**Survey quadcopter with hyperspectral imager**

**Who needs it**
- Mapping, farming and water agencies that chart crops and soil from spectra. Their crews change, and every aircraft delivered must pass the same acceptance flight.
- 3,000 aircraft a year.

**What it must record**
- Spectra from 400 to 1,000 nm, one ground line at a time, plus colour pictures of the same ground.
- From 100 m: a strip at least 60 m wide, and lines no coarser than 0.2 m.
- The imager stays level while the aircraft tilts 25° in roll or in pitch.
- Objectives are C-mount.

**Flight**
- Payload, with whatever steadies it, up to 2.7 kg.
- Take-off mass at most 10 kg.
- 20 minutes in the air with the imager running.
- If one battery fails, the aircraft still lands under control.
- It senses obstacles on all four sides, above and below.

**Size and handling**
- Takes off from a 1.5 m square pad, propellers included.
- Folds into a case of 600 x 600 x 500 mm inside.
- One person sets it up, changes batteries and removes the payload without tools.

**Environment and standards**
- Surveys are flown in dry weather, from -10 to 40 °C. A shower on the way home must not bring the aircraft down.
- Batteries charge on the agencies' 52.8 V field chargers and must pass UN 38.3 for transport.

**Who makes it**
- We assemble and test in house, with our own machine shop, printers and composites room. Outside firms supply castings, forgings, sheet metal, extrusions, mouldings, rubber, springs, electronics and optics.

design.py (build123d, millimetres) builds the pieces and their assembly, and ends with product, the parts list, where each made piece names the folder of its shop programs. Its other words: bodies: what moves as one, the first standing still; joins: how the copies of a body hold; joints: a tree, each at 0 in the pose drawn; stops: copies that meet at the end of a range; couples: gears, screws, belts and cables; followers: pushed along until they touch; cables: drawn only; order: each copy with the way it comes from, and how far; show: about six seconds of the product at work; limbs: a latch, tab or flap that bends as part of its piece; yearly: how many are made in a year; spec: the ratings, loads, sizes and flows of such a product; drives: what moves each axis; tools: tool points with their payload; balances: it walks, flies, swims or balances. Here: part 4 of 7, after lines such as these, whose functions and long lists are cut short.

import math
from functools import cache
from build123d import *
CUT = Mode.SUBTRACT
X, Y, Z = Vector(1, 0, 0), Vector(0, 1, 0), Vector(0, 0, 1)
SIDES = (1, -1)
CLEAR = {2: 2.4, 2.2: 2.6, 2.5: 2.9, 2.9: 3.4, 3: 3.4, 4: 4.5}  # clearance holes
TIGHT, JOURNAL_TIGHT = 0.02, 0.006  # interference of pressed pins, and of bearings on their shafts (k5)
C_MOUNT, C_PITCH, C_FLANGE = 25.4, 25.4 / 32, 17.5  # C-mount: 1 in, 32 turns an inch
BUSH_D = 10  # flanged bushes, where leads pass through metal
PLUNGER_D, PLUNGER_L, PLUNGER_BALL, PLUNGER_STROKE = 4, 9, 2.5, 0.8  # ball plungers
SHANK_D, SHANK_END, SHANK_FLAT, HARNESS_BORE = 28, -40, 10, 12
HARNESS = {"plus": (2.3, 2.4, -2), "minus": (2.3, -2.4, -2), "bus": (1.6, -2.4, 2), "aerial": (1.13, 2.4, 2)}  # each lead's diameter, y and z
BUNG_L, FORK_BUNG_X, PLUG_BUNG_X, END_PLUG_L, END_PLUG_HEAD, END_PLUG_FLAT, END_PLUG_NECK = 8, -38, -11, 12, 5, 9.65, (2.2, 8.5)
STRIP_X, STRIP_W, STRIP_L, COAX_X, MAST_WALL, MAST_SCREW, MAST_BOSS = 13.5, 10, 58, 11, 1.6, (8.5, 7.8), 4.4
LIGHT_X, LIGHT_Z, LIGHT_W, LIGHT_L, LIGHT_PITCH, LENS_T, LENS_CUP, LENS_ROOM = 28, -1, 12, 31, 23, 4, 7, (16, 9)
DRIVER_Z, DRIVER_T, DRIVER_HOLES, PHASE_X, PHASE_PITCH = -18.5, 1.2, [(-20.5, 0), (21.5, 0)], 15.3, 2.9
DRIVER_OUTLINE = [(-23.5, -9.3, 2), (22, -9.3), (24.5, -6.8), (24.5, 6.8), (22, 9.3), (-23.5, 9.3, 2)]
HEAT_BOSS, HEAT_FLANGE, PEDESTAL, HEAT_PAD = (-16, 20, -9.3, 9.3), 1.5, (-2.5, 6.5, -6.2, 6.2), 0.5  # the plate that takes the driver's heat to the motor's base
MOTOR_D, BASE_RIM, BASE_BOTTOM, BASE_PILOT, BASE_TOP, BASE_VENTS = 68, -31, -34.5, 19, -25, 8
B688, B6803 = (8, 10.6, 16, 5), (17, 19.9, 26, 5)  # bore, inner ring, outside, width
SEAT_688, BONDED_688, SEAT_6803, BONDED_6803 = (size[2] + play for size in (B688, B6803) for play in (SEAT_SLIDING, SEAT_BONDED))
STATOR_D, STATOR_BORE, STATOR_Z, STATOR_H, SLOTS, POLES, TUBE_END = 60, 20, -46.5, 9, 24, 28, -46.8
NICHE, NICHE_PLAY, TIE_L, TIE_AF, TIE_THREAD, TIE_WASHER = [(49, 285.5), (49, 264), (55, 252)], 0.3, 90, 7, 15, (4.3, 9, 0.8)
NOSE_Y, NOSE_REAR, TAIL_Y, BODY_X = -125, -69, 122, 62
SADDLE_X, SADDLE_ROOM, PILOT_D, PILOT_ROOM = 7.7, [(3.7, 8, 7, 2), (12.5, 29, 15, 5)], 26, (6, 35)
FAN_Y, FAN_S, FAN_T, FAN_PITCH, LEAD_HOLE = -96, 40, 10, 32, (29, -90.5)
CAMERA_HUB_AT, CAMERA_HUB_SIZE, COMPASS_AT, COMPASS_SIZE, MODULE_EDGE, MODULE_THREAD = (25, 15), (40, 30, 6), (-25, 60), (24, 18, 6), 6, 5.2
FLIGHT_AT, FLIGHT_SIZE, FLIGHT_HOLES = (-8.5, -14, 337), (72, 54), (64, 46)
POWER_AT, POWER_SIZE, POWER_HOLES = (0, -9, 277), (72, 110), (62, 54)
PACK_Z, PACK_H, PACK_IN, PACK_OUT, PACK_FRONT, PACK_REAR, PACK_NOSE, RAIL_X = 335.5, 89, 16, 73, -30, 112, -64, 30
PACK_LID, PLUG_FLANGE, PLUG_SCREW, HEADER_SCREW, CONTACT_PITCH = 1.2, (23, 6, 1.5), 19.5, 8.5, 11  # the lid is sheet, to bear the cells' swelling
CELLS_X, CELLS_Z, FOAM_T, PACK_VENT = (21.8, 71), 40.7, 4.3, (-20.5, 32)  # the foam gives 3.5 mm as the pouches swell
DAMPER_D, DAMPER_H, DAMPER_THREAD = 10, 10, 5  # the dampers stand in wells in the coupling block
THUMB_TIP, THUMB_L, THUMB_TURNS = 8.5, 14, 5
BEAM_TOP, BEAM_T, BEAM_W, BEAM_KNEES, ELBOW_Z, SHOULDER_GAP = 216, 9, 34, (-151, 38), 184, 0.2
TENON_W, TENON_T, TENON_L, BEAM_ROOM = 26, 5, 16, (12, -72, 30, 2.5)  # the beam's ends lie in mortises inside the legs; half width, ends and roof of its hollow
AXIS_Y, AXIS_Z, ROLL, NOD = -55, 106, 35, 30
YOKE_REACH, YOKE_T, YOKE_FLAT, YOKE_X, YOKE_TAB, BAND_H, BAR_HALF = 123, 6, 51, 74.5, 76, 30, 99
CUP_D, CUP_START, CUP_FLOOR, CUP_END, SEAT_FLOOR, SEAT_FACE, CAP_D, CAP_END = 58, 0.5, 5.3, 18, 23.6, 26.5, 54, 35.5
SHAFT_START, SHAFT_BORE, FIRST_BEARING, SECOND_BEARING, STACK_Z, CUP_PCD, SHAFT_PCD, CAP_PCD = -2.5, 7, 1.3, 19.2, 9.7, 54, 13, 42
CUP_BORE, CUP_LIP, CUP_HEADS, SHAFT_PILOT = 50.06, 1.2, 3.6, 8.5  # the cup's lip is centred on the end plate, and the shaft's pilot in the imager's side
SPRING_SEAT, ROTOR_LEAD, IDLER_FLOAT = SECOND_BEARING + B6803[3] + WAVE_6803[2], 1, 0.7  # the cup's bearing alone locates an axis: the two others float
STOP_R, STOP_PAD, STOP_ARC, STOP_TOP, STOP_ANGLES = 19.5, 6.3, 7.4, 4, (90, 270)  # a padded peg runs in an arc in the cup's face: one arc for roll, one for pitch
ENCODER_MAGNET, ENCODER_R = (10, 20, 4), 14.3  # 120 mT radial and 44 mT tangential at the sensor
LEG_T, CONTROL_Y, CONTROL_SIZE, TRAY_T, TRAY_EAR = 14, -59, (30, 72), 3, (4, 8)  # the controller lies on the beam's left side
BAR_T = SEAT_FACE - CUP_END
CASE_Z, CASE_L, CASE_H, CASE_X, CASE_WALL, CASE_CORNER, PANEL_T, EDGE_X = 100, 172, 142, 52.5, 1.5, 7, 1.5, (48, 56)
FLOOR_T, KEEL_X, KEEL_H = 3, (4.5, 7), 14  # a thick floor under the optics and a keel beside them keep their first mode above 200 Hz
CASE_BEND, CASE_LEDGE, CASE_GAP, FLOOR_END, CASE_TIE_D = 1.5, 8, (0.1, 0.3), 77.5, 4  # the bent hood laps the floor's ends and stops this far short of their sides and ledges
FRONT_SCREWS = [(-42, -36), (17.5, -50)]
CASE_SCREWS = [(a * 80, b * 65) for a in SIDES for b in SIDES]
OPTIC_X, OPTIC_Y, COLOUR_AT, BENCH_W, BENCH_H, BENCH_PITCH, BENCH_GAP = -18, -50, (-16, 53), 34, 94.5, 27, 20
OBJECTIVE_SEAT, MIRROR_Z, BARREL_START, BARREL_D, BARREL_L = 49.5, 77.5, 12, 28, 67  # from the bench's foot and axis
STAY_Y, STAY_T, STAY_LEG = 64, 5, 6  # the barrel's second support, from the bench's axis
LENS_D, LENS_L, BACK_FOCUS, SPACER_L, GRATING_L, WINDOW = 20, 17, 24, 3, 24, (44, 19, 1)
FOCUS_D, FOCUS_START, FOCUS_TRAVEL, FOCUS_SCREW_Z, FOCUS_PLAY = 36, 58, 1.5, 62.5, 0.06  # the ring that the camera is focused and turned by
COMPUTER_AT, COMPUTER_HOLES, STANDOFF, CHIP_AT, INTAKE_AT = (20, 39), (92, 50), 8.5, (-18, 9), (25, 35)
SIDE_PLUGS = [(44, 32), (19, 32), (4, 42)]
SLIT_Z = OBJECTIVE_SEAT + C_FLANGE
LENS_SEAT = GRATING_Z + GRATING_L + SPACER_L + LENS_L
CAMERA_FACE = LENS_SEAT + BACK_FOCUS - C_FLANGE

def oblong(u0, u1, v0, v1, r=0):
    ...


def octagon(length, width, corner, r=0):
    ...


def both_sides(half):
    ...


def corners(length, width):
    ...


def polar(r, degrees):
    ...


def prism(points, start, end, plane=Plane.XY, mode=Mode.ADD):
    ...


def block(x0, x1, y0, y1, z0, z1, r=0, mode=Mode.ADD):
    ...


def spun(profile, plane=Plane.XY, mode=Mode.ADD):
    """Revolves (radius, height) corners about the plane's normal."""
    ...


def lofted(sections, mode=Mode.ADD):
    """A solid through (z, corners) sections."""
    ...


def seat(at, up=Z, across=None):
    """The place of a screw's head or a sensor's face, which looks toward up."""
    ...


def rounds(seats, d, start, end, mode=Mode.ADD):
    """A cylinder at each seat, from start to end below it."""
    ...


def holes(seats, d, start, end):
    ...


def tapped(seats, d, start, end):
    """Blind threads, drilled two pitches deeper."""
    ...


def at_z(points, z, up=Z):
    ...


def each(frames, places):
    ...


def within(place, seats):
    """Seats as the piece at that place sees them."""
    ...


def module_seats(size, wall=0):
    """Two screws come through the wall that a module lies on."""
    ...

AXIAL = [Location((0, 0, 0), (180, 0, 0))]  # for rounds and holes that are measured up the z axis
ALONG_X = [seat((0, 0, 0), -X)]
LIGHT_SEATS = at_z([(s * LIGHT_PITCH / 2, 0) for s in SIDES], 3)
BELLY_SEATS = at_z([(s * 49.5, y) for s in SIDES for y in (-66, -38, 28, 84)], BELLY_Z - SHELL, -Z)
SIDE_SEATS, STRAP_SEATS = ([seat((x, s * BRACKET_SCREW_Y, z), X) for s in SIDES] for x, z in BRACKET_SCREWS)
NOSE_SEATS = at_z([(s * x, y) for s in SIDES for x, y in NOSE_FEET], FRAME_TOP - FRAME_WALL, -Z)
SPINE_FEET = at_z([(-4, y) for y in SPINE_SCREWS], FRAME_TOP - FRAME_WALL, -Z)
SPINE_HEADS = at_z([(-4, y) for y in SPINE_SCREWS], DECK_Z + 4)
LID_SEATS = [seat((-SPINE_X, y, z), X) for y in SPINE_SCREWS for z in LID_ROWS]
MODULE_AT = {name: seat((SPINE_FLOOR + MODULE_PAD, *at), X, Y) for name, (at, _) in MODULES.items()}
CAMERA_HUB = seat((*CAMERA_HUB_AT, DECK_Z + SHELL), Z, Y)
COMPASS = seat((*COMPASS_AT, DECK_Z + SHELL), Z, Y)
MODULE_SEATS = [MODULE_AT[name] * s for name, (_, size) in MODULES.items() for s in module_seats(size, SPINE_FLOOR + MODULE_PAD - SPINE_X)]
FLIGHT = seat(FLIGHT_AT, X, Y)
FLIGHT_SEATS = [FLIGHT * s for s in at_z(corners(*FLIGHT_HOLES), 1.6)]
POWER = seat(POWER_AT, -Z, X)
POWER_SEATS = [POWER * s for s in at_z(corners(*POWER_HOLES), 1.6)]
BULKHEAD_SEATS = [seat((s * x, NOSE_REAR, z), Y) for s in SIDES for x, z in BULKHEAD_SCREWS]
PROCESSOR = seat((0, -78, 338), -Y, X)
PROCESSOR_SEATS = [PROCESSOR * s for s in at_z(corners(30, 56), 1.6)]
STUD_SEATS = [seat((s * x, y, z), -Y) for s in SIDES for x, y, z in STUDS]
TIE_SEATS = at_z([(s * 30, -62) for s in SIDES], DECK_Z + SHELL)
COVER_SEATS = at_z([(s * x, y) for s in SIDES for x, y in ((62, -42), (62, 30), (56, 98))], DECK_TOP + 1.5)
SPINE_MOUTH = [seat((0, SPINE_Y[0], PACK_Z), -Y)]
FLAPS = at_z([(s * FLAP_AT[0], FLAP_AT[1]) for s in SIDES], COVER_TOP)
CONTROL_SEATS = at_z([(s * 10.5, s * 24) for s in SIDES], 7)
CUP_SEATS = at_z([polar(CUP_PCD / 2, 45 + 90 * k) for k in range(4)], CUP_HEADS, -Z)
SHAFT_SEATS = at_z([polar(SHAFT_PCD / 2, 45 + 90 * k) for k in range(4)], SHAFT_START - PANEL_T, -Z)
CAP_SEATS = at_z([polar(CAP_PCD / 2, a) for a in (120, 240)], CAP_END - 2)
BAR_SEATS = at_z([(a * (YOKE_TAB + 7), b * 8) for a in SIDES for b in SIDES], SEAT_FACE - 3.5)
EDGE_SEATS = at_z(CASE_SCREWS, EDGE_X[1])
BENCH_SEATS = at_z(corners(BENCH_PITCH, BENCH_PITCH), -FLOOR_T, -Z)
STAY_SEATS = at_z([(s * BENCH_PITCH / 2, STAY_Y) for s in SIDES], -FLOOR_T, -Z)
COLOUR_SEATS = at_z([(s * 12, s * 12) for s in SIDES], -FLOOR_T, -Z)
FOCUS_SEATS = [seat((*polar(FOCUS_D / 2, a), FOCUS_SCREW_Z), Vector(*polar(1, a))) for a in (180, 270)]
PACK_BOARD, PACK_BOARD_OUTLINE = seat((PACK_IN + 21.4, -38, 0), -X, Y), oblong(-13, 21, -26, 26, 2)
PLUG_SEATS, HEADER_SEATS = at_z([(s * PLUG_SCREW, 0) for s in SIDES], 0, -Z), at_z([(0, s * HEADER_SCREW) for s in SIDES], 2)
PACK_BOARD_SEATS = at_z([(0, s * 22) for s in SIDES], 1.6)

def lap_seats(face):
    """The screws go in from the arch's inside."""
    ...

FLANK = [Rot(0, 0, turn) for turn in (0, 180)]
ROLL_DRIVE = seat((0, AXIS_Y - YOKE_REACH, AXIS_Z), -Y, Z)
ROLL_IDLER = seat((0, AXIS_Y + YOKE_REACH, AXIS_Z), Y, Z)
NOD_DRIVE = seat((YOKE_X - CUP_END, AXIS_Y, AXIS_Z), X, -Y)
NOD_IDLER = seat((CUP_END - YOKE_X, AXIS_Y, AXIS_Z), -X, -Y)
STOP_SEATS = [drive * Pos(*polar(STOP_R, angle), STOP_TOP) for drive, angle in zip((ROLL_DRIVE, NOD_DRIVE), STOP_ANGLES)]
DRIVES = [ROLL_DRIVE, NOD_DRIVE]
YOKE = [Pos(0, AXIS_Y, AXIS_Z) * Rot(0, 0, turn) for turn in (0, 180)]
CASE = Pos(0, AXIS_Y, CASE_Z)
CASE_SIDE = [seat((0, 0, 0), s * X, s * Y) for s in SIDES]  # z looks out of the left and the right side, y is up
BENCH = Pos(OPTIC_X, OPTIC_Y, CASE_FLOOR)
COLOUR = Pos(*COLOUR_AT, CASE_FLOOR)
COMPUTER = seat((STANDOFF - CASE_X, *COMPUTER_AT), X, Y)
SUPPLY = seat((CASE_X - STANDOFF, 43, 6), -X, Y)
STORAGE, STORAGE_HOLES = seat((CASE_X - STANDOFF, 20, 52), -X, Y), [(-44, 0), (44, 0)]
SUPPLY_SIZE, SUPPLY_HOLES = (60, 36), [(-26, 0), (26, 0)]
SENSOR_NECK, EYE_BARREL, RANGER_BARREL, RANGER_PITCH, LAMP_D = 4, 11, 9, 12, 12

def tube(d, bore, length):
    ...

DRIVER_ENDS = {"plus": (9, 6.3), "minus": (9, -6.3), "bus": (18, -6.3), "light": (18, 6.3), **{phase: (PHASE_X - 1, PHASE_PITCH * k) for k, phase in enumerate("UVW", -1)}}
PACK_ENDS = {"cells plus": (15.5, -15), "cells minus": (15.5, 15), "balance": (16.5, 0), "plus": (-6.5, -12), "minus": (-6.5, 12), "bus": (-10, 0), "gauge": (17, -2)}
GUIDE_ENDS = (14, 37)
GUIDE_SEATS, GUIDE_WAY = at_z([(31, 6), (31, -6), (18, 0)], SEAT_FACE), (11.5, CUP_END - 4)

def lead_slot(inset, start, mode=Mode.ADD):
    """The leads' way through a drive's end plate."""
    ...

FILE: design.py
def motor_seat(channel_end):
    """Room for the end windings, the cup's spigot, the seat of the outer bearing and the flat cable's channel."""
    spun(oblong(14.5, 23.8, CUP_END, SEAT_FLOOR), mode=CUT)
    spun(oblong(CUP_BORE / 2 - 0.02, CUP_D / 2 + 0.4, CUP_END, CUP_END + CUP_LIP), mode=CUT)
    holes(AXIAL, 30, CUP_END, SECOND_BEARING + 0.5)
    holes(AXIAL, SEAT_6803, CUP_END, SPRING_SEAT)
    holes(AXIAL, 22, CUP_END, SEAT_FACE)
    block(20, channel_end, -3.5, 3.5, 0, SEAT_FLOOR, 2.2, CUT)
    lead_slot(0, CUP_END, CUT)
    tapped(CUP_SEATS, 2, CUP_END + CUP_LIP - CUP_HEADS, 20.5)
    holes(CAP_SEATS, 2, 0, CAP_END - SEAT_FLOOR)


def leg_lap(face):
    """The mortise for the beam's end."""
    top, cheek, half = ELBOW_Z - AXIS_Z, face - LEG_T + TENON_T, TENON_W / 2 + 0.05
    block(top - TENON_L - 3.5, top + 5, -half, half, face - LEG_T, cheek, 3.2, CUT)
    tapped(lap_seats(face), 3, TENON_T, TENON_T + 5.8)


@cache
def make_front_leg():
    top, half = ELBOW_Z - AXIS_Z, BEAM_W / 2
    with BuildPart() as leg:
        rounds(AXIAL, CUP_D, CUP_END, SEAT_FACE)
        u, v = polar(CUP_D / 2, 62)
        prism([(u, -v), (30, -half, 10), (top, -half), (top, half), (30, half, 10), (u, v)], CUP_END, SEAT_FACE)
        block(34, top, -half, half, SEAT_FACE - LEG_T, CUP_END)
        motor_seat(44)
        block(37, 55, -13, 13, 0, SEAT_FLOOR, 3.2, CUT)
        leg_lap(SEAT_FACE)
    return leg.part


def idler_seat(start, depth):
    holes(AXIAL, SEAT_6803, start, start + depth + IDLER_FLOAT)


@cache
def make_rear_leg():
    face = CUP_START + LEG_T
    with BuildPart() as leg:
        block(0, ELBOW_Z - AXIS_Z, -BEAM_W / 2, BEAM_W / 2, CUP_START, face)
        rounds(AXIAL, BEAM_W, CUP_START, face)
        idler_seat(CUP_START, 6.5)
        holes(AXIAL, 12, 0, face)
        block(18, 55, -13, 13, 0, face - 3, 3.2, CUT)
        leg_lap(face)
    return leg.part


@cache
def make_yoke():
    knee = YOKE_X - YOKE_FLAT + 0.5 - YOKE_REACH
    half = [(YOKE_FLAT, -YOKE_REACH), (YOKE_X, knee), (YOKE_X, -YOKE_TAB), (YOKE_X - 5.5, -YOKE_TAB), (YOKE_X - 5.5, knee + 2, 4.5), (YOKE_FLAT - 2, YOKE_T - YOKE_REACH, 4.5)]
    drive = YOKE[0].inverse() * ROLL_DRIVE
    with BuildPart() as yoke:
        prism(both_sides(half), -BAND_H / 2, BAND_H / 2)
        holes([drive], B6803[0] + 0.05, 0, -SHAFT_START)
        holes([drive], 18, PANEL_T - SHAFT_START, YOKE_T)
        holes([drive], SHAFT_PILOT + 0.2, 0, YOKE_T)
        holes(within(YOKE[0], STOP_SEATS[:1]), 4 - TIGHT, 0, STOP_TOP + YOKE_T)
        holes([drive * s for s in SHAFT_SEATS], CLEAR[2], 0, 3)
        holes(within(YOKE[0], [d * s for d in (NOD_DRIVE, NOD_IDLER) for s in BAR_SEATS[:2]]), 3, 0, 11)
    return yoke.part


def band_bar():
    prism(both_sides([(BAR_HALF, CUP_END), (BAR_HALF, CUP_END + 1), (BAR_HALF + 1 - BAR_T, SEAT_FACE)]), -BAND_H / 2, BAND_H / 2, Plane.XZ)
    for s in SIDES:
        block(s * 36, s * (YOKE_TAB - 3), -12, 12, CUP_END, SEAT_FLOOR, 3.2, CUT)
    holes(BAR_SEATS, CLEAR[3], 0, BAR_T)
    holes(BAR_SEATS, 6.2, -4, 0)


@cache
def make_motor_bar():
    with BuildPart() as bar:
        band_bar()
        rounds(AXIAL, CUP_D, CUP_END, SEAT_FACE)
        motor_seat(42)
    return bar.part


@cache
def make_idler_bar():
    with BuildPart() as bar:
        band_bar()
        idler_seat(CUP_END, B6803[3])
        holes(GUIDE_SEATS, CLEAR[2], 0, BAR_T)
        for s in GUIDE_SEATS:
            spun([(0, 0), (2.3, 0), (0, -2.3)], Plane(s), CUT)
    return bar.part

@cache
def make_cable_guide():
    with BuildPart() as guide:
        block(*GUIDE_ENDS, -11, BAND_H / 2, CUP_END - 8, CUP_END, 2)
        block(*GUIDE_ENDS, GUIDE_WAY[0] - 1.7, GUIDE_WAY[0] + 1.7, GUIDE_WAY[1] - 1.5, CUP_END, mode=CUT)  # the lead is laid in, and the bar shuts the channel
        holes(GUIDE_SEATS, 2, 0, BAR_T + 8)
    return guide.part


GIMBAL_MOTOR = dict(d=50, stack=8, length=16, gap_d=35, gap=0.6, bore=26, rim=1.6, slots=18, poles=20)
CUP_PROFILE = [(11, CUP_START), (CUP_D / 2 - 0.5, CUP_START), (CUP_D / 2, CUP_START + 0.5), (CUP_D / 2, CUP_END + CUP_LIP), (CUP_BORE / 2 + 0.3, CUP_END + CUP_LIP), (CUP_BORE / 2, CUP_END + CUP_LIP - 0.3),
               (CUP_BORE / 2, STACK_Z), (24, STACK_Z), (24, CUP_FLOOR), (B6803[2] / 2 + 0.3, CUP_FLOOR), (BONDED_6803 / 2, CUP_FLOOR - 0.3), (BONDED_6803 / 2, FIRST_BEARING), (11, FIRST_BEARING)]
SHAFT_THREAD, ROTOR_FLANGE = 5.1, STACK_Z - ROTOR_LEAD - 1
JOURNAL, SHOULDER, MAGNET_SEAT = (B6803[0] + JOURNAL_TIGHT) / 2, 9.7, SPRING_SEAT + 0.4
PILOT_END = SHAFT_START - PANEL_T + 0.1
SHAFT_END = [(SHAFT_BORE / 2, PILOT_END), (SHAFT_PILOT / 2 - 0.3, PILOT_END), (SHAFT_PILOT / 2 - 0.02, PILOT_END + 0.3), (SHAFT_PILOT / 2 - 0.02, SHAFT_START), (JOURNAL - 0.3, SHAFT_START), (JOURNAL, SHAFT_START + 0.3)]
GIMBAL_SHAFT_PROFILE = [*SHAFT_END, (JOURNAL, FIRST_BEARING + B6803[3]), (SHOULDER, FIRST_BEARING + B6803[3]), (SHOULDER, ROTOR_FLANGE), (14, ROTOR_FLANGE),
                        (14, ROTOR_FLANGE + 1), (12.98, ROTOR_FLANGE + 1), (12.98, SECOND_BEARING - 1), (12.58, SECOND_BEARING - 0.6), (SHOULDER, SECOND_BEARING - 0.6), (SHOULDER, SECOND_BEARING), (JOURNAL, SECOND_BEARING), (JOURNAL, SECOND_BEARING + B6803[3] + 0.3),
                        (JOURNAL - 0.3, MAGNET_SEAT), (4.98, MAGNET_SEAT), (4.98, MAGNET_SEAT + 2.5), (SHAFT_BORE / 2, MAGNET_SEAT + 2.5)]


def idler_profile(shoulder):
    end = shoulder + B6803[3]
    return [*SHAFT_END, (JOURNAL, 0.1), (SHOULDER, 0.1), (SHOULDER, shoulder), (JOURNAL, shoulder), (JOURNAL, end - 0.3), (JOURNAL - 0.3, end), (SHAFT_BORE / 2, end)]


ROLL_PIN_PROFILE, NOD_PIN_PROFILE = idler_profile(2), idler_profile(CUP_END)


@cache
def make_gimbal_cup():
    with BuildPart() as cup:
        spun(CUP_PROFILE)
        holes(CUP_SEATS, CLEAR[2], 0, CUP_END)
        holes(CUP_SEATS, 5, -CUP_HEADS, 0)
        with BuildSketch(Plane.XY.offset(CUP_START)):  # the arcs of the stops
            for middle, swing in zip(STOP_ANGLES, (ROLL, NOD)):
                half = swing - math.degrees((STOP_ARC - STOP_PAD - 0.1) / 2 / STOP_R)  # the pad runs clear of the walls, and meets only the ends
                with BuildLine(mode=Mode.PRIVATE) as arc:
                    CenterArc((0, 0), STOP_R, middle - half, 2 * half)
                SlotArc(arc.edge(), STOP_ARC)
        extrude(amount=STOP_TOP + 0.3 - CUP_START, mode=CUT)
    return cup.part


def gimbal_pin(profile):
    with BuildPart() as pin:
        spun(profile)
        tapped(SHAFT_SEATS, 2, PANEL_T, PANEL_T + SHAFT_THREAD)
    return pin.part


@cache
def make_gimbal_shaft():
    return gimbal_pin(GIMBAL_SHAFT_PROFILE)


@cache
def make_roll_pin():
    return gimbal_pin(ROLL_PIN_PROFILE)


@cache
def make_pitch_pin():
    return gimbal_pin(NOD_PIN_PROFILE)


@cache
def make_encoder_cap():
    with BuildPart() as cap:
        spun([(0, CAP_END), (CAP_D / 2 - 0.8, CAP_END), (CAP_D / 2, CAP_END - 0.8), (CAP_D / 2, SEAT_FACE), (0, SEAT_FACE)])
        holes(AXIAL, CAP_D - 2.4, SEAT_FACE, SEAT_FACE + 1)
        with BuildSketch(Plane.XY.offset(SEAT_FACE + 1)) as room:
            Circle(CAP_D / 2 - 1.6)
            with PolarLocations(CAP_PCD / 2 + 3, 2, 120, 120, endpoint=True):
                SlotCenterToCenter(6, 6.2, mode=CUT)
            fillet([v for v in room.vertices() if v.X < 0 and math.hypot(v.X, v.Y) > CAP_D / 2 - 1.7], 1.6)
        extrude(amount=CAP_END - SEAT_FACE - 2.2, mode=CUT)
        holes(CAP_SEATS, CLEAR[2], 0, 8)
        holes(CAP_SEATS, 4.2, -2, 0)
    return cap.part


@cache
def make_gimbal_stator():
    m = GIMBAL_MOTOR
    with BuildPart() as core:
        with BuildSketch(Plane.XY.offset(STACK_Z)):
            Circle(m["gap_d"] / 2 + 1)
            Circle(m["gap_d"] / 2, mode=CUT)
            with PolarLocations(m["gap_d"] / 2, m["slots"], 180 / m["slots"]):
                Rectangle(3, 1.2, mode=CUT)
            with PolarLocations(21, m["slots"]):
                Rectangle(6, 2.4)
        extrude(amount=m["stack"])
        spun(oblong(m["d"] / 2 - m["rim"], m["d"] / 2, STACK_Z, STACK_Z + m["stack"]))
    return core.part


@cache
def make_gimbal_winding():
    m = GIMBAL_MOTOR
    top = STACK_Z + (m["stack"] + m["length"]) / 2
    with BuildPart() as coils:
        spun(oblong(19.5, 22.5, top - 1.5, top))  # the ring of phase links
        with Locations((0, 0, STACK_Z + m["stack"] / 2)), PolarLocations(21, m["slots"]):
            Box(4.2, 5.4, m["length"] - 1)
            Box(4.2, 2.4, m["stack"], mode=CUT)
    return coils.part


@cache
def make_gimbal_rotor():
    m = GIMBAL_MOTOR
    with BuildPart() as rotor:
        spun(oblong(m["bore"] / 2, m["gap_d"] / 2 - m["gap"], STACK_Z - ROTOR_LEAD, STACK_Z + m["stack"] + ROTOR_LEAD))
        with Locations((0, 0, STACK_Z + m["stack"] / 2)), PolarLocations(m["gap_d"] / 2, m["poles"]):
            Box(5, 0.5, m["stack"] + 2 * ROTOR_LEAD, mode=CUT)
    return rotor.part


# Imager
PORT = seat((8, -CASE_L / 2, 24), -Y, X)
FRONT_SEATS = [seat((x, -CASE_L / 2, z), -Y, X) for x, z in FRONT_SCREWS]  # they blank two holes for accessories
COMPUTER_POSTS = [COMPUTER * Pos(u, v, 0) for u, v in corners(*COMPUTER_HOLES)]
LEFT_POSTS = [card * Pos(u, v, 0) for card, posts in ((SUPPLY, SUPPLY_HOLES), (STORAGE, STORAGE_HOLES)) for u, v in posts]
PLUGS = [seat((-CASE_X - PANEL_T, y, z), -X, Y) for y, z in SIDE_PLUGS]
SINK, SINK_L, SINK_H, SINK_CHANNELS, STANDOFF_D = COMPUTER * Pos(*CHIP_AT, 4), 80, 15, (8, 3.5, 2.5, 12.5), 4.2  # channels: number, pitch, width, depth
SINK_RAIL = (5, 7.5)  # each outer fin has a head this wide and deep, for a screw of the fan
SINK_SEATS = at_z([(s * FAN_PITCH / 2, s * FAN_PITCH / 2) for s in SIDES], SINK_H + FAN_T)
INTAKE = seat((INTAKE_AT[0], CASE_L / 2 - CASE_WALL, INTAKE_AT[1]), -Y, X)
INTAKE_SEATS = at_z([(s * FAN_PITCH / 2, s * FAN_PITCH / 2) for s in SIDES], -CASE_WALL, -Z)
HOOD_FOOT = CASE_LEDGE + CASE_GAP[1] - CASE_H / 2
FLOOR_THREADS = [seat((s * CASE_X, y, z), s * X) for s in SIDES for y, z in CASE_SCREWS if z < 0]
CASE_TIE_ENDS, CASE_THREAD = [seat((s * CASE_X, 0, 0), s * X) for s in SIDES], 5.5


def hood_section(inset):
    """The hood's outside, or what lies this far within it, seen from the side."""
    u, v, r = CASE_L / 2 - inset, CASE_H / 2 - inset, CASE_BEND + CASE_WALL - inset
    corner = CASE_CORNER - inset * (2 - math.sqrt(2))
    return both_sides([(u, HOOD_FOOT), (u, v - corner, r), (u - corner, v, r)])


@cache
def make_imager_case():
    with BuildPart() as case:
        prism(hood_section(0), -CASE_X, CASE_X, Plane.YZ)
        prism(hood_section(CASE_WALL), -CASE_X, CASE_X, Plane.YZ, CUT)
        with BuildSketch(Plane.XY.offset(CASE_H / 2 - CASE_WALL)):  # cooling slots
            with Locations((0, -48), (0, -2)), GridLocations(9, 0, 10, 1):
                SlotOverall(42, 3.5, rotation=90)
        extrude(amount=CASE_WALL, mode=CUT)
        with BuildSketch(Plane(INTAKE)):  # air inlets
            with GridLocations(5.5, 0, 5, 1):
                SlotOverall(34, 3.5, rotation=90)
        extrude(amount=-CASE_WALL, mode=CUT)
        holes([INTAKE * s for s in INTAKE_SEATS] + FRONT_SEATS, CLEAR[3], 0, CASE_WALL)
        prism(oblong(-7.2, 7.2, -9.2, 9.2, 2), -CASE_WALL, 0, Plane(PORT), CUT)
    return case.part


@cache
def make_case_floor():
    u, low = CASE_L / 2, -CASE_H / 2
    lap, top = u - CASE_WALL - CASE_GAP[0], low + KEEL_H
    with BuildPart() as floor:
        prism(both_sides([(u - CASE_CORNER, low), (u, low + CASE_CORNER), (u, low + CASE_LEDGE), (lap, low + CASE_LEDGE), (lap, top)]), -CASE_X, CASE_X, Plane.YZ)
        for thick, x0, x1 in ((FLOOR_T, -2 * CASE_X, KEEL_X[0]), (CASE_WALL, KEEL_X[1], 2 * CASE_X)):
            block(x0, x1, -FLOOR_END, FLOOR_END, low + thick, top, 6.2, CUT)
        tapped(FLOOR_THREADS, 2, 0, CASE_THREAD)
        prism(centred((WINDOW[0] - 6, WINDOW[1] - 5), 4.5), -FLOOR_T, 0, Plane(BENCH), CUT)
        holes([COLOUR], 16, 0, FLOOR_T)
        holes([BENCH * s for s in BENCH_SEATS + STAY_SEATS] + [COLOUR * s for s in COLOUR_SEATS], CLEAR[2.5], 0, FLOOR_T)
    return floor.part


@cache
def make_case_tie():  # it lies in an upper corner of the hood and takes the edge frames' screws
    with BuildPart() as tie:
        rounds(ALONG_X, CASE_TIE_D, -CASE_X, CASE_X)
        tapped(CASE_TIE_ENDS, 2, 0, CASE_THREAD)
    return tie.part


@cache
def make_edge_frame():
    inner, outer = EDGE_X
    u, v, tab = CASE_L / 2 - 9, CASE_H / 2 - 9, 11
    top = [(u, v - 4, 3.2), (u - 4, v, 3.2), (34, v, 3.2), (23, v - tab, 3)]
    with BuildPart() as edge:
        prism(octagon(CASE_L + 4, CASE_H + 4, CASE_CORNER + 1.2), inner, outer)
        chamfer(edge.edges().group_by(Axis.Z)[-1], 2.5)
        prism(octagon(CASE_L + 0.2, CASE_H + 0.2, CASE_CORNER, 2.2), inner, CASE_X + PANEL_T, mode=CUT)
        prism(both_sides([*[(a, -b, r) for a, b, r in reversed(top)], *top]), inner, outer, mode=CUT)
        block(-38, 38, -v - 0.8, v + 0.8, outer - 0.8, outer, 3.2, CUT)  # the tabs lie a step lower
        holes(EDGE_SEATS, CLEAR[2], 0, 3)
        for s in EDGE_SEATS:
            spun([(0, 0), (2.3, 0), (0, -2.3)], Plane(s), CUT)
    return edge.part


def side_panel(side, drive, posts, plugs=(), pegs=()):
    place = CASE * side
    with BuildPart() as panel:
        prism(octagon(CASE_L, CASE_H, CASE_CORNER, 2.2), CASE_X, CASE_X + PANEL_T)
        holes(EDGE_SEATS, CLEAR[2], 0, 5)
        holes(within(place, [drive * s for s in SHAFT_SEATS]), CLEAR[2], 0, 3)
        holes(within(place, [drive]), SHAFT_PILOT, 0, 6)
        holes(within(side, posts) + within(place, pegs), STANDOFF_D, 0, STANDOFF + PANEL_T)
        if plugs:
            holes(within(side, plugs), 8.2, 0, PANEL_T)
    return panel.part


@cache
def make_left_panel():
    return side_panel(CASE_SIDE[0], NOD_DRIVE, LEFT_POSTS, pegs=STOP_SEATS[1:])


@cache
def make_right_panel():
    return side_panel(CASE_SIDE[1], NOD_IDLER, COMPUTER_POSTS, PLUGS)


SLIT_D, MIRROR_D, STOP_D, FOCUS_END = 16, 18, 18.5, CAMERA_FACE + 4.5
BARREL_R = (BARREL_D - FOCUS_PLAY) / 2
BARREL_PROFILE = [(LENS_D / 2 + 0.35, 0), (C_MOUNT / 2 - 0.6, 0), (C_MOUNT / 2, 0.6), (C_MOUNT / 2, 5), (BARREL_R, 5), (BARREL_R, BARREL_L - 0.5),
                  (BARREL_R - 0.5, BARREL_L), (STOP_D / 2, BARREL_L), (STOP_D / 2, LENS_SEAT), (LENS_D / 2 + 0.05, LENS_SEAT), (LENS_D / 2 + 0.05, 0.3)]
FOCUS_PROFILE = [(BARREL_D / 2 + 0.4, FOCUS_START), (FOCUS_D / 2 - 0.5, FOCUS_START), (FOCUS_D / 2, FOCUS_START + 0.5), (FOCUS_D / 2, BARREL_L), (BARREL_D / 2 + 0.5, CAMERA_FACE), (C_MOUNT / 2, CAMERA_FACE),
                 (C_MOUNT / 2, FOCUS_END - 0.6), (C_MOUNT / 2 - 0.6, FOCUS_END), (STOP_D / 2, FOCUS_END), (STOP_D / 2, BARREL_L + FOCUS_TRAVEL),
                 (BARREL_D / 2, BARREL_L + FOCUS_TRAVEL), (BARREL_D / 2, FOCUS_START + 0.4)]
BARREL_RELIEF, FOCUS_RELIEF = (24.3, 3.4, 5), (24.3, CAMERA_FACE, CAMERA_FACE + 1.3)
SPACER_PROFILE = oblong(9, LENS_D / 2, 0, SPACER_L)


@cache
def make_optical_bench():
    half = BENCH_W / 2
    cross = [seat((0, half, MIRROR_Z), Y)]
    with BuildPart() as bench:
        block(-half, half, -half, half, 0, BENCH_H, 2)
        with Locations((0, 0, OBJECTIVE_SEAT / 2 - 2)), PolarLocations(0, 2, angular_range=180):  # it stands on four legs, and fingers reach the objective's rings between them
            Box(BENCH_W, BENCH_GAP, OBJECTIVE_SEAT - 4, mode=CUT)
        holes(AXIAL, 30, 0, OBJECTIVE_SEAT)
        holes(AXIAL, C_MOUNT, 0, OBJECTIVE_SEAT + 5)
        holes(AXIAL, 24.6, 0, OBJECTIVE_SEAT + 7)
        holes(AXIAL, SLIT_D + 0.1, 0, SLIT_Z)
        holes(AXIAL, 14, 0, MIRROR_Z)
        holes(AXIAL, MIRROR_D + 0.1, MIRROR_Z - MIRROR_D / 2, BENCH_H)
        holes(cross, C_MOUNT, 0, 5.5)
        holes(cross, 24.6, 0, 7)
        holes(cross, 16, 0, half)
        tapped(BENCH_SEATS, 2.5, FLOOR_T, FLOOR_T + 7.5)
    return bench.part


@cache
def make_barrel_stay():  # it is bonded to the barrel with its screws tight, so that it strains nothing
    half, faces = BENCH_W / 2, (-STAY_Y - STAY_T / 2, -STAY_Y + STAY_T / 2)
    with BuildPart() as stay:
        prism([(-half, 0), (half, 0), (half, MIRROR_Z + half, half - 1), (-half, MIRROR_Z + half, half - 1)], *faces, Plane.XZ)
        prism(oblong(STAY_LEG - half, half - STAY_LEG, STAY_LEG, MIRROR_Z - half - 1, 4.2), *faces, Plane.XZ, CUT)
        holes([seat((0, STAY_Y + STAY_T / 2, MIRROR_Z), Y)], BARREL_D + 0.1, 0, STAY_T)
        tapped(STAY_SEATS, 2.5, FLOOR_T, FLOOR_T + 7.5)
    return stay.part


@cache
def make_lens_barrel():
    with BuildPart() as barrel:
        spun(BARREL_PROFILE)
        d, z0, z1 = BARREL_RELIEF
        spun(oblong(d / 2, 15, z0, z1), mode=CUT)
    return barrel.part


@cache
def make_focus_ring():
    with BuildPart() as ring:
        spun(FOCUS_PROFILE)
        d, z0, z1 = FOCUS_RELIEF
        spun(oblong(d / 2, 15, z0, z1), mode=CUT)
        holes(FOCUS_SEATS, 3, 0, FOCUS_D / 2 - STOP_D / 2)
    return ring.part


@cache
def make_lens_spacer():
    with BuildPart() as spacer:
        spun(SPACER_PROFILE)
    return spacer.part


def sink_section():
    (count, pitch, width, depth), (wide, deep) = SINK_CHANNELS, SINK_RAIL
    base, edge, root = SINK_H - depth, (FAN_PITCH + wide) / 2, (count + 1) * pitch / 2 - width / 2
    half = [(FAN_S / 2, 0), (FAN_S / 2, base), (root, base), (root, SINK_H - deep), (edge, SINK_H - deep), (edge, SINK_H)]
    for v in ((k + 0.5) * pitch for k in reversed(range(count // 2))):
        half += [(v + width / 2, SINK_H), (v + width / 2, base), (v - width / 2, base), (v - width / 2, SINK_H)]
    return both_sides(half)


@cache
def make_heat_sink():
    with BuildPart() as sink:
        prism(sink_section(), -SINK_L / 2, SINK_L / 2, Plane.YZ)
        holes(SINK_SEATS, 3, FAN_T, FAN_T + SINK_RAIL[1] + 1)
    return sink.part


WIRE_HOLES = {0.5: 1.15, 0.75: 1.6, 1.5: 2.15}  # by the wire's mm2
PACK_WIRES = {end: (PACK_ENDS[end], 1.5) for end in ("cells plus", "cells minus", "plus", "minus")}
DRIVER_WIRES = {end: (DRIVER_ENDS[end], 0.5 if end in "UVW" else 0.75) for end in ("plus", "minus", *"UVW")}


def board(edge, thickness, screws=(), d=0, wires=None):
    with BuildPart() as card:
        prism(edge, 0, thickness)
        if screws:
            holes(at_z(screws, thickness), d, 0, thickness)
        for at, mm2 in (wires or {}).values():
            holes(at_z([at], thickness), WIRE_HOLES[mm2], 0, thickness)
    return card.part


def centred(size, r=2):
    return oblong(-size[0] / 2, size[0] / 2, -size[1] / 2, size[1] / 2, r)


def spots(seats):
    return [(s.position.X, s.position.Y) for s in seats]


@cache
def make_power_board():
    return board(centred(POWER_SIZE), 1.6, corners(*POWER_HOLES), 3.2)


@cache
def make_flight_board():
    return board(centred(FLIGHT_SIZE), 1.6, corners(*FLIGHT_HOLES), 2.7)


@cache
def make_driver_board():
    return board(DRIVER_OUTLINE, DRIVER_T, DRIVER_HOLES, 2.4, DRIVER_WIRES)


@cache
def make_light_board():
    return board(centred((LIGHT_L, LIGHT_W), 3), 1, spots(LIGHT_SEATS), 2.4)


@cache
def make_antenna_board():
    return board(centred((STRIP_L, STRIP_W), 1), 1)


@cache
def make_battery_board():
    return board(PACK_BOARD_OUTLINE, 1.6, spots(PACK_BOARD_SEATS), 2.4, PACK_WIRES)


@cache
def make_gimbal_board():
    return board(centred(CONTROL_SIZE, 1.5), 1.6, spots(CONTROL_SEATS), 2.7)


@cache
def make_imager_board():
    return board(centred(SUPPLY_SIZE), 1.6, SUPPLY_HOLES, 2.7)


@cache
def make_encoder_board():
    with BuildPart() as card:
        with BuildSketch():
            Circle(CAP_D / 2 - 2)
            Circle(ENCODER_MAGNET[1] / 2 + 1, mode=CUT)
            with Locations((24, 0)):
                Rectangle(60, 60, mode=CUT)
        extrude(amount=1)
        holes(at_z(spots(CAP_SEATS), 1), 2.2, 0, 1)
    return card.part


# Bought parts, to their outside sizes
HEADS = {"ISO4762": {2: (3.8, 2), 2.5: (4.5, 2.5), 3: (5.5, 3), 4: (7, 4)}, "ISO7380": {2.5: (4.7, 1.4), 3: (5.7, 1.65), 4: (7.6, 2.2)}, "ISO10642": {2: (4.48, 1.24), 2.5: (5.6, 1.55)},
         "TAPPING": {2.2: (4.2, 1.83), 2.9: (5.5, 2.41)}}


@cache
def make_screw(size):
    kind, thread = size.split()
    d, length = map(float, thread.lstrip("M").split("x"))
    head, high = HEADS[kind][d]
    r, h = d / 2, head / 2
    tip = [(0, -length), (0.1 * d, -length), (r, 0.8 * d - length)] if kind == "TAPPING" else [(0, -length), (0.38 * d, -length), (r, 0.12 * d - length)]
    top = {"ISO4762": [(r, 0), (h, 0), (h, 0.9 * high), (0.92 * h, high), (0, high)], "ISO7380": [(r, 0), (h, 0), (h, 0.15 * high), (0.8 * h, 0.65 * high), (0.42 * h, high), (0, high)],
           "ISO10642": [(r, -high), (h, 0), (0, 0)], "TAPPING": [(r, 0), (h, 0), (h, 0.58 * high), (0.66 * h, high), (0, high)]}[kind]
    with BuildPart() as screw:
        spun(tip + top)
        with BuildSketch(Plane.XY.offset(top[-1][1])):
            RegularPolygon(0.36 * d, 6)
        extrude(amount=-0.55 * high, mode=CUT)
    return screw.part


@cache
def make_set_screw():
    with BuildPart() as screw:
        spun([(0, -4), (1.15, -4), (1.5, -3.65), (1.5, 0), (0, 0)])
        with BuildSketch():
            RegularPolygon(0.87, 6)
        extrude(amount=-1.5, mode=CUT)
    return screw.part


@cache
def make_bung():  # a knife cut runs to each way, so that finished leads are laid in from the side
    with BuildPart() as bung:
        rounds(ALONG_X, HARNESS_BORE + 1.2, 0, BUNG_L)
        for d, y, z in HARNESS.values():
            holes([seat((0, y, z), -X)], d, 0, BUNG_L)
    return bung.part


@cache
def make_heat_pad():
    with BuildPart() as pad:
        block(*PEDESTAL, DRIVER_Z - HEAT_PAD, DRIVER_Z, 1)
    return pad.part


@cache
def make_slot_liner():
    with BuildPart() as liner:
        lead_slot(0.03, SEAT_FLOOR)
        lead_slot(0.53, SEAT_FLOOR, CUT)
    return liner.part


@cache
def make_flanged_bush():
    with BuildPart() as bush:
        spun([(4, -9), (BUSH_D / 2 - 0.45, -9), (BUSH_D / 2, -8.2), (BUSH_D / 2, 0), (7.5, 0), (7.5, 1), (4.3, 1), (4, 0.7)])
    return bush.part


@cache
def make_ring(bore, d, high):
    return tube(d, bore, high)


@cache
def make_dowel(d, length):
    with BuildPart() as pin:
        spun([(0, 0), (0.4 * d, 0), (d / 2, 0.1 * d), (d / 2, length - 0.1 * d), (0.4 * d, length), (0, length)])
    return pin.part


@cache
def make_insert(d, length):
    with BuildPart() as insert:
        spun(oblong(d / 2, d / 2 + 0.5, -length, 0))
    return insert.part


@cache
def make_leg_tie():
    with BuildPart() as tie:
        with BuildSketch(Plane.YZ):
            RegularPolygon(TIE_AF / 2, 6, major_radius=False)
        extrude(amount=TIE_L / 2, both=True)
        holes([seat((s * TIE_L / 2, 0, 0), s * X) for s in SIDES], 4, 0, TIE_THREAD)
    return tie.part


@cache
def make_standoff(length):
    with BuildPart() as post:
        spun(oblong(1.25, STANDOFF_D / 2, 0, length))
    return post.part


@cache
def make_nut():
    with BuildPart() as nut:
        with BuildSketch():
            RegularPolygon(2.75, 6, major_radius=False)
            Circle(1.5, mode=CUT)
        extrude(amount=2.4)
    return nut.part


@cache
def make_lock_nut():
    with BuildPart() as nut:
        with BuildSketch():
            RegularPolygon(3.5, 6, major_radius=False)
        extrude(amount=3.2)
        spun([(0, 3.2), (3.3, 3.2), (3.3, 4.5), (2.8, 5), (0, 5)])
        holes(AXIAL, 4, 0, 5)
    return nut.part


@cache
def make_o_ring(bore, cord):
    with BuildPart() as ring:
        Torus((bore + cord) / 2, cord / 2)
    return ring.part


@cache
def make_plunger_body():
    r = PLUNGER_D / 2
    with BuildPart() as body:
        spun([(0, -PLUNGER_L), (r - 0.3, -PLUNGER_L), (r, 0.3 - PLUNGER_L), (r, -0.3), (r - 0.3, 0), (0, 0)])
        holes(AXIAL, PLUNGER_BALL + 0.1, -0.6 * PLUNGER_L, 0)
        block(-r, r, -0.3, 0.3, -PLUNGER_L, 0.7 - PLUNGER_L, mode=CUT)
    return body.part


@cache
def make_plunger_ball():
    with BuildPart() as ball:
        with Locations((0, 0, PLUNGER_STROKE - PLUNGER_BALL / 2)):
            Sphere(PLUNGER_BALL / 2)
    return ball.part


@cache
def make_clip(groove, d):
    with BuildPart() as clip:
        spun(oblong(groove / 2, d / 2, 0, 0.7))
        prism([(0, -0.43 * groove), (d, -0.7 * groove), (d, 0.7 * groove), (0, 0.43 * groove)], 0, 0.7, mode=CUT)
    return clip.part


@cache
def make_lock_screw():
    with BuildPart() as screw:
        spun([(0, -5), (2, -5), (2, 0), (2.5, 0), (2.5, 6), (4.5, 6), (4.5, 10), (0, 10)])
    return screw.part


@cache
def make_damper():
    r = DAMPER_D / 2
    with BuildPart() as damper:
        spun([(0, -DAMPER_THREAD), (1.5, -DAMPER_THREAD), (1.5, 0), (r, 0), (r, 1), (r - 0.8, DAMPER_H / 2, 8), (r, DAMPER_H - 1), (r, DAMPER_H), (0, DAMPER_H)])
        holes(AXIAL, 3, DAMPER_H - DAMPER_THREAD, DAMPER_H)
    return damper.part

@cache
def make_vision_camera():
    with BuildPart() as camera:
        r = EYE_BARREL / 2
        spun([(0, -SENSOR_NECK), (r, -SENSOR_NECK), (r, -0.3), (r - 1.2, -0.3), (r - 1.8, -1.6), (0, -0.6)])
        block(-6.5, 6.5, -6.5, 6.5, -9, -SENSOR_NECK)
    return camera.part


@cache
def make_ranger():
    with BuildPart() as ranger:
        rounds(at_z([(s * RANGER_PITCH / 2, 0) for s in SIDES], 0), RANGER_BARREL, 0.4, SENSOR_NECK)
        block(-12, 12, -6, 6, -9, -SENSOR_NECK)
    return ranger.part


@cache
def make_lamp():
    with BuildPart() as lamp:
        spun([(0, -SENSOR_NECK), (LAMP_D / 2, -SENSOR_NECK), (LAMP_D / 2, 7, 5), (0, 7)])
        block(-7.5, 7.5, -7.5, 7.5, -7, -SENSOR_NECK)
    return lamp.part


@cache
def make_pilot_camera():
    with BuildPart() as camera:
        spun([(0, -26), (PILOT_D / 2, -26), (PILOT_D / 2, 0.5), (11, 0.5), (10, -2), (7, -2), (5, -0.6, 4), (0, -0.2)])
    return camera.part


@cache
def make_fan():
    with BuildPart() as fan:
        block(-FAN_S / 2, FAN_S / 2, -FAN_S / 2, FAN_S / 2, 0, FAN_T, 3)
        spun(oblong(10.5, 18.7, 0, FAN_T), mode=CUT)
        with Locations((0, 0, FAN_T / 2)), PolarLocations(14.6, 7):
            Box(9, 8, 0.8, rotation=(40, 0, 0))
        holes(at_z(corners(FAN_PITCH, FAN_PITCH), FAN_T), 3.5, 0, FAN_T)
    return fan.part


@cache
def make_module(size):
    """A board in a shielding case, with two threads in its back."""
    length, width, high = size
    with BuildPart() as module:
        block(-length / 2, length / 2, -width / 2, width / 2, 0, 1.6, 1.5)
        block(2 - length / 2, length / 2 - 2, 2 - width / 2, width / 2 - 2, 1.6, high, 1)
        holes(module_seats(size), 2.5, 0, MODULE_THREAD)
    return module.part


@cache
def make_storage_drive():
    with BuildPart() as drive:
        prism(centred((96, 25)), 0, 1.6)
        block(-40, 40, -11, 11, 1.6, 5)
        holes(at_z(STORAGE_HOLES, 1.6), 2.7, 0, 2)
    return drive.part


@cache
def make_vision_processor():
    with BuildPart() as module:
        block(-19, 19, -32, 32, 0, 1.6, 2)
        block(-17, 17, -23, 23, 1.6, 5)
        with Locations((0, 0, 10)), GridLocations(4, 0, 9, 1):
            Box(1.2, 46, 10)
        holes(at_z(corners(30, 56), 1.6), 2.6, 0, 2)
    return module.part


@cache
def make_computer():
    with BuildPart() as module:
        prism(centred((100, 58), 3), 0, 1.6)
        with Locations((*CHIP_AT, 2.8)):
            Box(36, 28, 2.4)
        for v in (-16, 0, 16):
            block(24, 40, v - 6, v + 6, 1.6, 8)
        holes(at_z(corners(*COMPUTER_HOLES), 1.6), 2.7, 0, 2)
    return module.part


@cache
def make_battery_header():
    with BuildPart() as header:
        block(-16, 16, -5, 5, -8, 4.5, 1)
        block(-19, 19, -12, 12, 0, 2, 2)
        holes(HEADER_SEATS, CLEAR[2.2], 0, 2)
        for u in (-CONTACT_PITCH, 0, CONTACT_PITCH):
            lofted([(z, oblong(u - a, u + a, -b, b)) for z, a, b in ((4.5, 0.5, 3), (10.5, 0.5, 3), (12, 0.15, 2))])
    return header.part


@cache
def make_battery_plug():
    length, width, depth = PLUG_FLANGE
    with BuildPart() as plug:
        block(-16, 16, -5, 5, 0, 10, 1)
        block(-length, length, -width, width, 0, depth, 1)
        holes(PLUG_SEATS, CLEAR[2.2], 0, depth)
        for u in (-CONTACT_PITCH, 0, CONTACT_PITCH):
            lofted([(z, oblong(u - a, u + a, -b, b)) for z, a, b in ((0, 2, 4.4), (1.5, 0.9, 3.6), (8, 0.9, 3.6))], CUT)
    return plug.part


@cache
def make_ejector():
    with BuildPart() as plunger:
        spun([(0, -14), (3, -14), (3, 0), (4, 0), (4, 1), (1.8, 1), (1.8, PACK_NOSE - NOSE_REAR), (0, PACK_NOSE - NOSE_REAR)])
    return plunger.part


@cache
def make_cells():
    (x0, x1), count = CELLS_X, 12
    with BuildPart() as cells:
        block(x0, x1, -13, PACK_REAR - 2.2, -CELLS_Z, CELLS_Z, 2)
        with Locations((0, 48, 0)), Locations(*[(x0 + (x1 - x0) * k / count, 0, s * CELLS_Z) for k in range(1, count) for s in SIDES]):
            Box(0.6, 130, 1.6, mode=CUT)
    return cells.part


@cache
def make_cell_foam():
    with BuildPart() as foam:
        block(CELLS_X[0] - FOAM_T, CELLS_X[0], -11, 107, -38, 38)
    return foam.part


@cache
def make_charge_gauge():
    with BuildPart() as gauge:
        prism(centred((55.4, 8.4)), -0.6, -0.1)
        rounds(at_z([(7 * k - 5, 0) for k in (-1.5, -0.5, 0.5, 1.5)], 0.4), 2.6, 0, 0.5)
        rounds(at_z([(18, 0)], 0.5), 6, 0, 0.6)
    return gauge.part


@cache
def make_payload_socket():
    with BuildPart() as socket:
        spun([(0, -9), (6, -9), (6, 0), (8, 0), (8, 2), (5, 2), (5, 5), (0, 5)])
    return socket.part


@cache
def make_service_socket():
    with BuildPart() as socket:
        spun([(0, -7), (5.5, -7), (5.5, -1.5), (8.2, -1.5), (8.2, 0), (0, 0)])
        block(-1.3, 1.3, -4.2, 4.2, -6, 0, 1.2, CUT)  # USB-C
    return socket.part


@cache
def make_side_plug():
    with BuildPart() as plug:
        spun([(0, -6), (4, -6), (4, 0), (5.5, 0), (5.5, 2), (4.3, 2), (4.3, 14, 2), (0, 14)])
    return plug.part


@cache
def make_junction_socket():
    with BuildPart() as socket:
        spun([(0, -4), (4, -4), (4, 0), (5.5, 0), (5.5, 1.5), (4.5, 1.5), (4.5, 4.5), (3.2, 4.5), (3.2, 1), (0, 1)])
    return socket.part


@cache
def make_thumb_screw():
    with BuildPart() as screw:
        spun([(0, -THUMB_L), (1.15, -THUMB_L), (1.5, 0.35 - THUMB_L), (1.5, 0), (5.7, 0), (6, 0.3), (6, 2.2), (5.7, 2.5), (0, 2.5)])
    return screw.part


@cache
def make_port_module():
    with BuildPart() as port:
        prism(centred((14, 18)), -CASE_WALL, 0)
        prism(centred((18, 22)), -9, -CASE_WALL)
        block(-4.5, 4.5, -7, -4, -5, 0, 1.4, CUT)
        block(-1.5, 1.5, -1, 7, 0, 1.5, 1)
    return port.part


@cache
def make_rtk_antenna():
    with BuildPart() as antenna:
        spun([(0, 0), (16, 0), (16, 4), (13.5, 4), (13.5, 31, 2), (0, 31)])
    return antenna.part


@cache
def make_objective():
    front = OBJECTIVE_SEAT - 26
    with BuildPart() as lens:
        spun([(0, front + 3), (9, front + 4), (12.5, front), (14.5, front), (14.5, OBJECTIVE_SEAT), (C_MOUNT / 2, OBJECTIVE_SEAT), (C_MOUNT / 2, OBJECTIVE_SEAT + 4), (0, OBJECTIVE_SEAT + 4)])
    return lens.part


@cache
def make_slit():
    with BuildPart() as slit:
        rounds(AXIAL, SLIT_D, SLIT_Z - 2, SLIT_Z)
        block(-5.65, 5.65, -0.25, 0.25, SLIT_Z - 2, SLIT_Z, mode=CUT)
    return slit.part


@cache
def make_fold_mirror():
    r = MIRROR_D / 2
    with BuildPart() as rod:
        rounds(AXIAL, MIRROR_D, MIRROR_Z - r, BENCH_H)
        prism([(-r - 1, MIRROR_Z - r - 0.5), (r + 1, MIRROR_Z - r - 0.5), (r + 1, MIRROR_Z + r + 1.5)], -r, r, Plane.YZ, CUT)
    return rod.part


@cache
def make_window():
    with BuildPart() as window:
        prism(centred(WINDOW, 1), 0, WINDOW[2])
    return window.part


@cache
def make_achromat():
    with BuildPart() as lens:
        spun([(0, 0.5), (7.5, 1.5), (8.5, 0), (LENS_D / 2, 0), (LENS_D / 2, LENS_L), (8.5, LENS_L), (7.5, LENS_L - 2), (0, LENS_L - 0.5)])
    return lens.part


@cache
def make_disc(d, high):
    with BuildPart() as disc:
        rounds(AXIAL, d, 0, high)
    return disc.part


@cache
def make_line_camera():
    with BuildPart() as camera:
        block(-14.5, 14.5, -14.5, 14.5, 0, 30, 2)
        holes(AXIAL, C_MOUNT, 0, 5)
        holes(AXIAL, 20, 0, C_FLANGE)
    return camera.part


@cache
def make_colour_camera():
    with BuildPart() as camera:
        block(-15, 15, -15, 15, 0, 34, 2)
        spun([(0, -1), (5, -0.5), (6, -2), (7.8, -2), (7.8, 0), (0, 0)])
        holes(COLOUR_SEATS, 2.5, 0, FLOOR_T + 7.5)
    return camera.part


# Where each copy stands
HERE = [Location()]
MOTOR_BEARINGS = [Pos(0, 0, BASE_TOP - B688[3]), Pos(0, 0, TUBE_END)]
GIMBAL_BEARINGS = [*each(DRIVES, [Pos(0, 0, FIRST_BEARING), Pos(0, 0, SECOND_BEARING)]), ROLL_IDLER * Pos(0, 0, 2), NOD_IDLER * Pos(0, 0, CUP_END)]
SCREWS = {
    "Belly screw": "TAPPING 2.2x9.5", "Tie screw": "ISO4762 M4x40", "Nose screw": "TAPPING 2.9x9.5", "Accessory screw": "TAPPING 2.9x9.5",
    "Bulkhead screw": "TAPPING 2.9x9.5", "Deck screw": "TAPPING 2.9x9.5", "Cover screw": "TAPPING 2.2x6.5", "Lid screw": "ISO7380 M2.5x6",
    "Spine foot screw": "ISO4762 M3x12", "Spine head screw": "ISO7380 M3x10", "Power board screw": "TAPPING 2.9x9.5", "Flight board screw": "ISO7380 M2.5x6",
    "Processor screw": "TAPPING 2.2x6.5", "Module screw": "ISO10642 M2.5x6", "Fan screw": "TAPPING 2.9x16", "Lock base screw": "ISO4762 M3x10",
    "Battery board screw": "TAPPING 2.2x6.5", "Stub screw": "ISO7380 M3x8", "Clamp screw": "TAPPING 2.9x13", "Driver screw": "ISO4762 M2x5",
    "Light screw": "TAPPING 2.2x9.5", "Mast screw": "TAPPING 2.2x9.5", "Motor screw": "ISO7380 M3x10", "Hub screw": "ISO7380 M3x22",
    "Mount screw": "ISO7380 M3x10", "Bracket screw": "ISO7380 M3x8", "Hanger screw": "ISO7380 M3x8", "Damper screw": "ISO7380 M3x8",
    "Shoe screw": "ISO4762 M3x10", "Controller screw": "ISO7380 M2.5x10", "Tray screw": "ISO4762 M2.5x8", "Junction screw": "ISO4762 M2.5x8", "Lap screw": "ISO7380 M3x10",
    "Bar screw": "ISO4762 M3x10", "Guide screw": "ISO10642 M2x16", "Cup screw": "ISO4762 M2x20", "Shaft screw": "ISO4762 M2x6",
    "Cap screw": "ISO4762 M2x10", "Edge screw": "ISO10642 M2x8", "Standoff screw": "ISO7380 M2.5x6", "Sink screw": "ISO7380 M3x16",
    "Floor screw": "ISO7380 M2.5x8", "Intake screw": "ISO7380 M3x16", "Side screw": "ISO7380 M4x12", "Deck module screw": "ISO7380 M2.5x6",
    "Header screw": "TAPPING 2.2x9.5", "Plug screw": "TAPPING 2.2x9.5", "Front screw": "ISO7380 M3x6",
}
PLACES = {
    # body
    "Frame": HERE,
    "Keel": HERE,
    "Belly cover": HERE,
    "Belly screw": BELLY_SEATS,
    "Leg bracket": FLANK,
    "Side insert": each(FLANK, [s * Pos(0, 0, BODY_X - s.position.X) for s in SIDE_SEATS]),
    "Side screw": each(FLANK, SIDE_SEATS),
    "Leg tie": [Pos(0, s.position.Y, s.position.Z) for s in STRAP_SEATS],
    "Tie washer": each(FLANK, STRAP_SEATS),
    "Tie screw": each(each(FLANK, STRAP_SEATS), [Pos(0, 0, TIE_WASHER[2])]),
    "Nose": HERE,
    "Nose screw": NOSE_SEATS,
    "Accessory screw": STUD_SEATS,
    "Bulkhead": HERE,
    "Bulkhead screw": BULKHEAD_SEATS,
    "Deck": HERE,
    "Deck screw": TIE_SEATS,
    "Deck cover": HERE,
    "Port flap": FLAPS,
    "Spine bush": SPINE_MOUTH,
    "Cover screw": COVER_SEATS,
    "Spine": HERE,
    "Spine lid": HERE,
    "Lid screw": LID_SEATS,
    "Spine foot screw": SPINE_FEET,
    "Spine head screw": SPINE_HEADS,
    "Power board": [POWER],
    "Power board screw": POWER_SEATS,
    "Flight board": [FLIGHT],
    "Flight board screw": FLIGHT_SEATS,
    "Radio": [MODULE_AT["radio"]],
    "Satellite receiver": [MODULE_AT["receiver"]],
    "Inertial unit": [MODULE_AT["inertial"]],
    "Vision processor": [PROCESSOR],
    "Processor screw": PROCESSOR_SEATS,
    "Camera hub": [CAMERA_HUB],
    "Compass": [COMPASS],
    "Module screw": MODULE_SEATS,
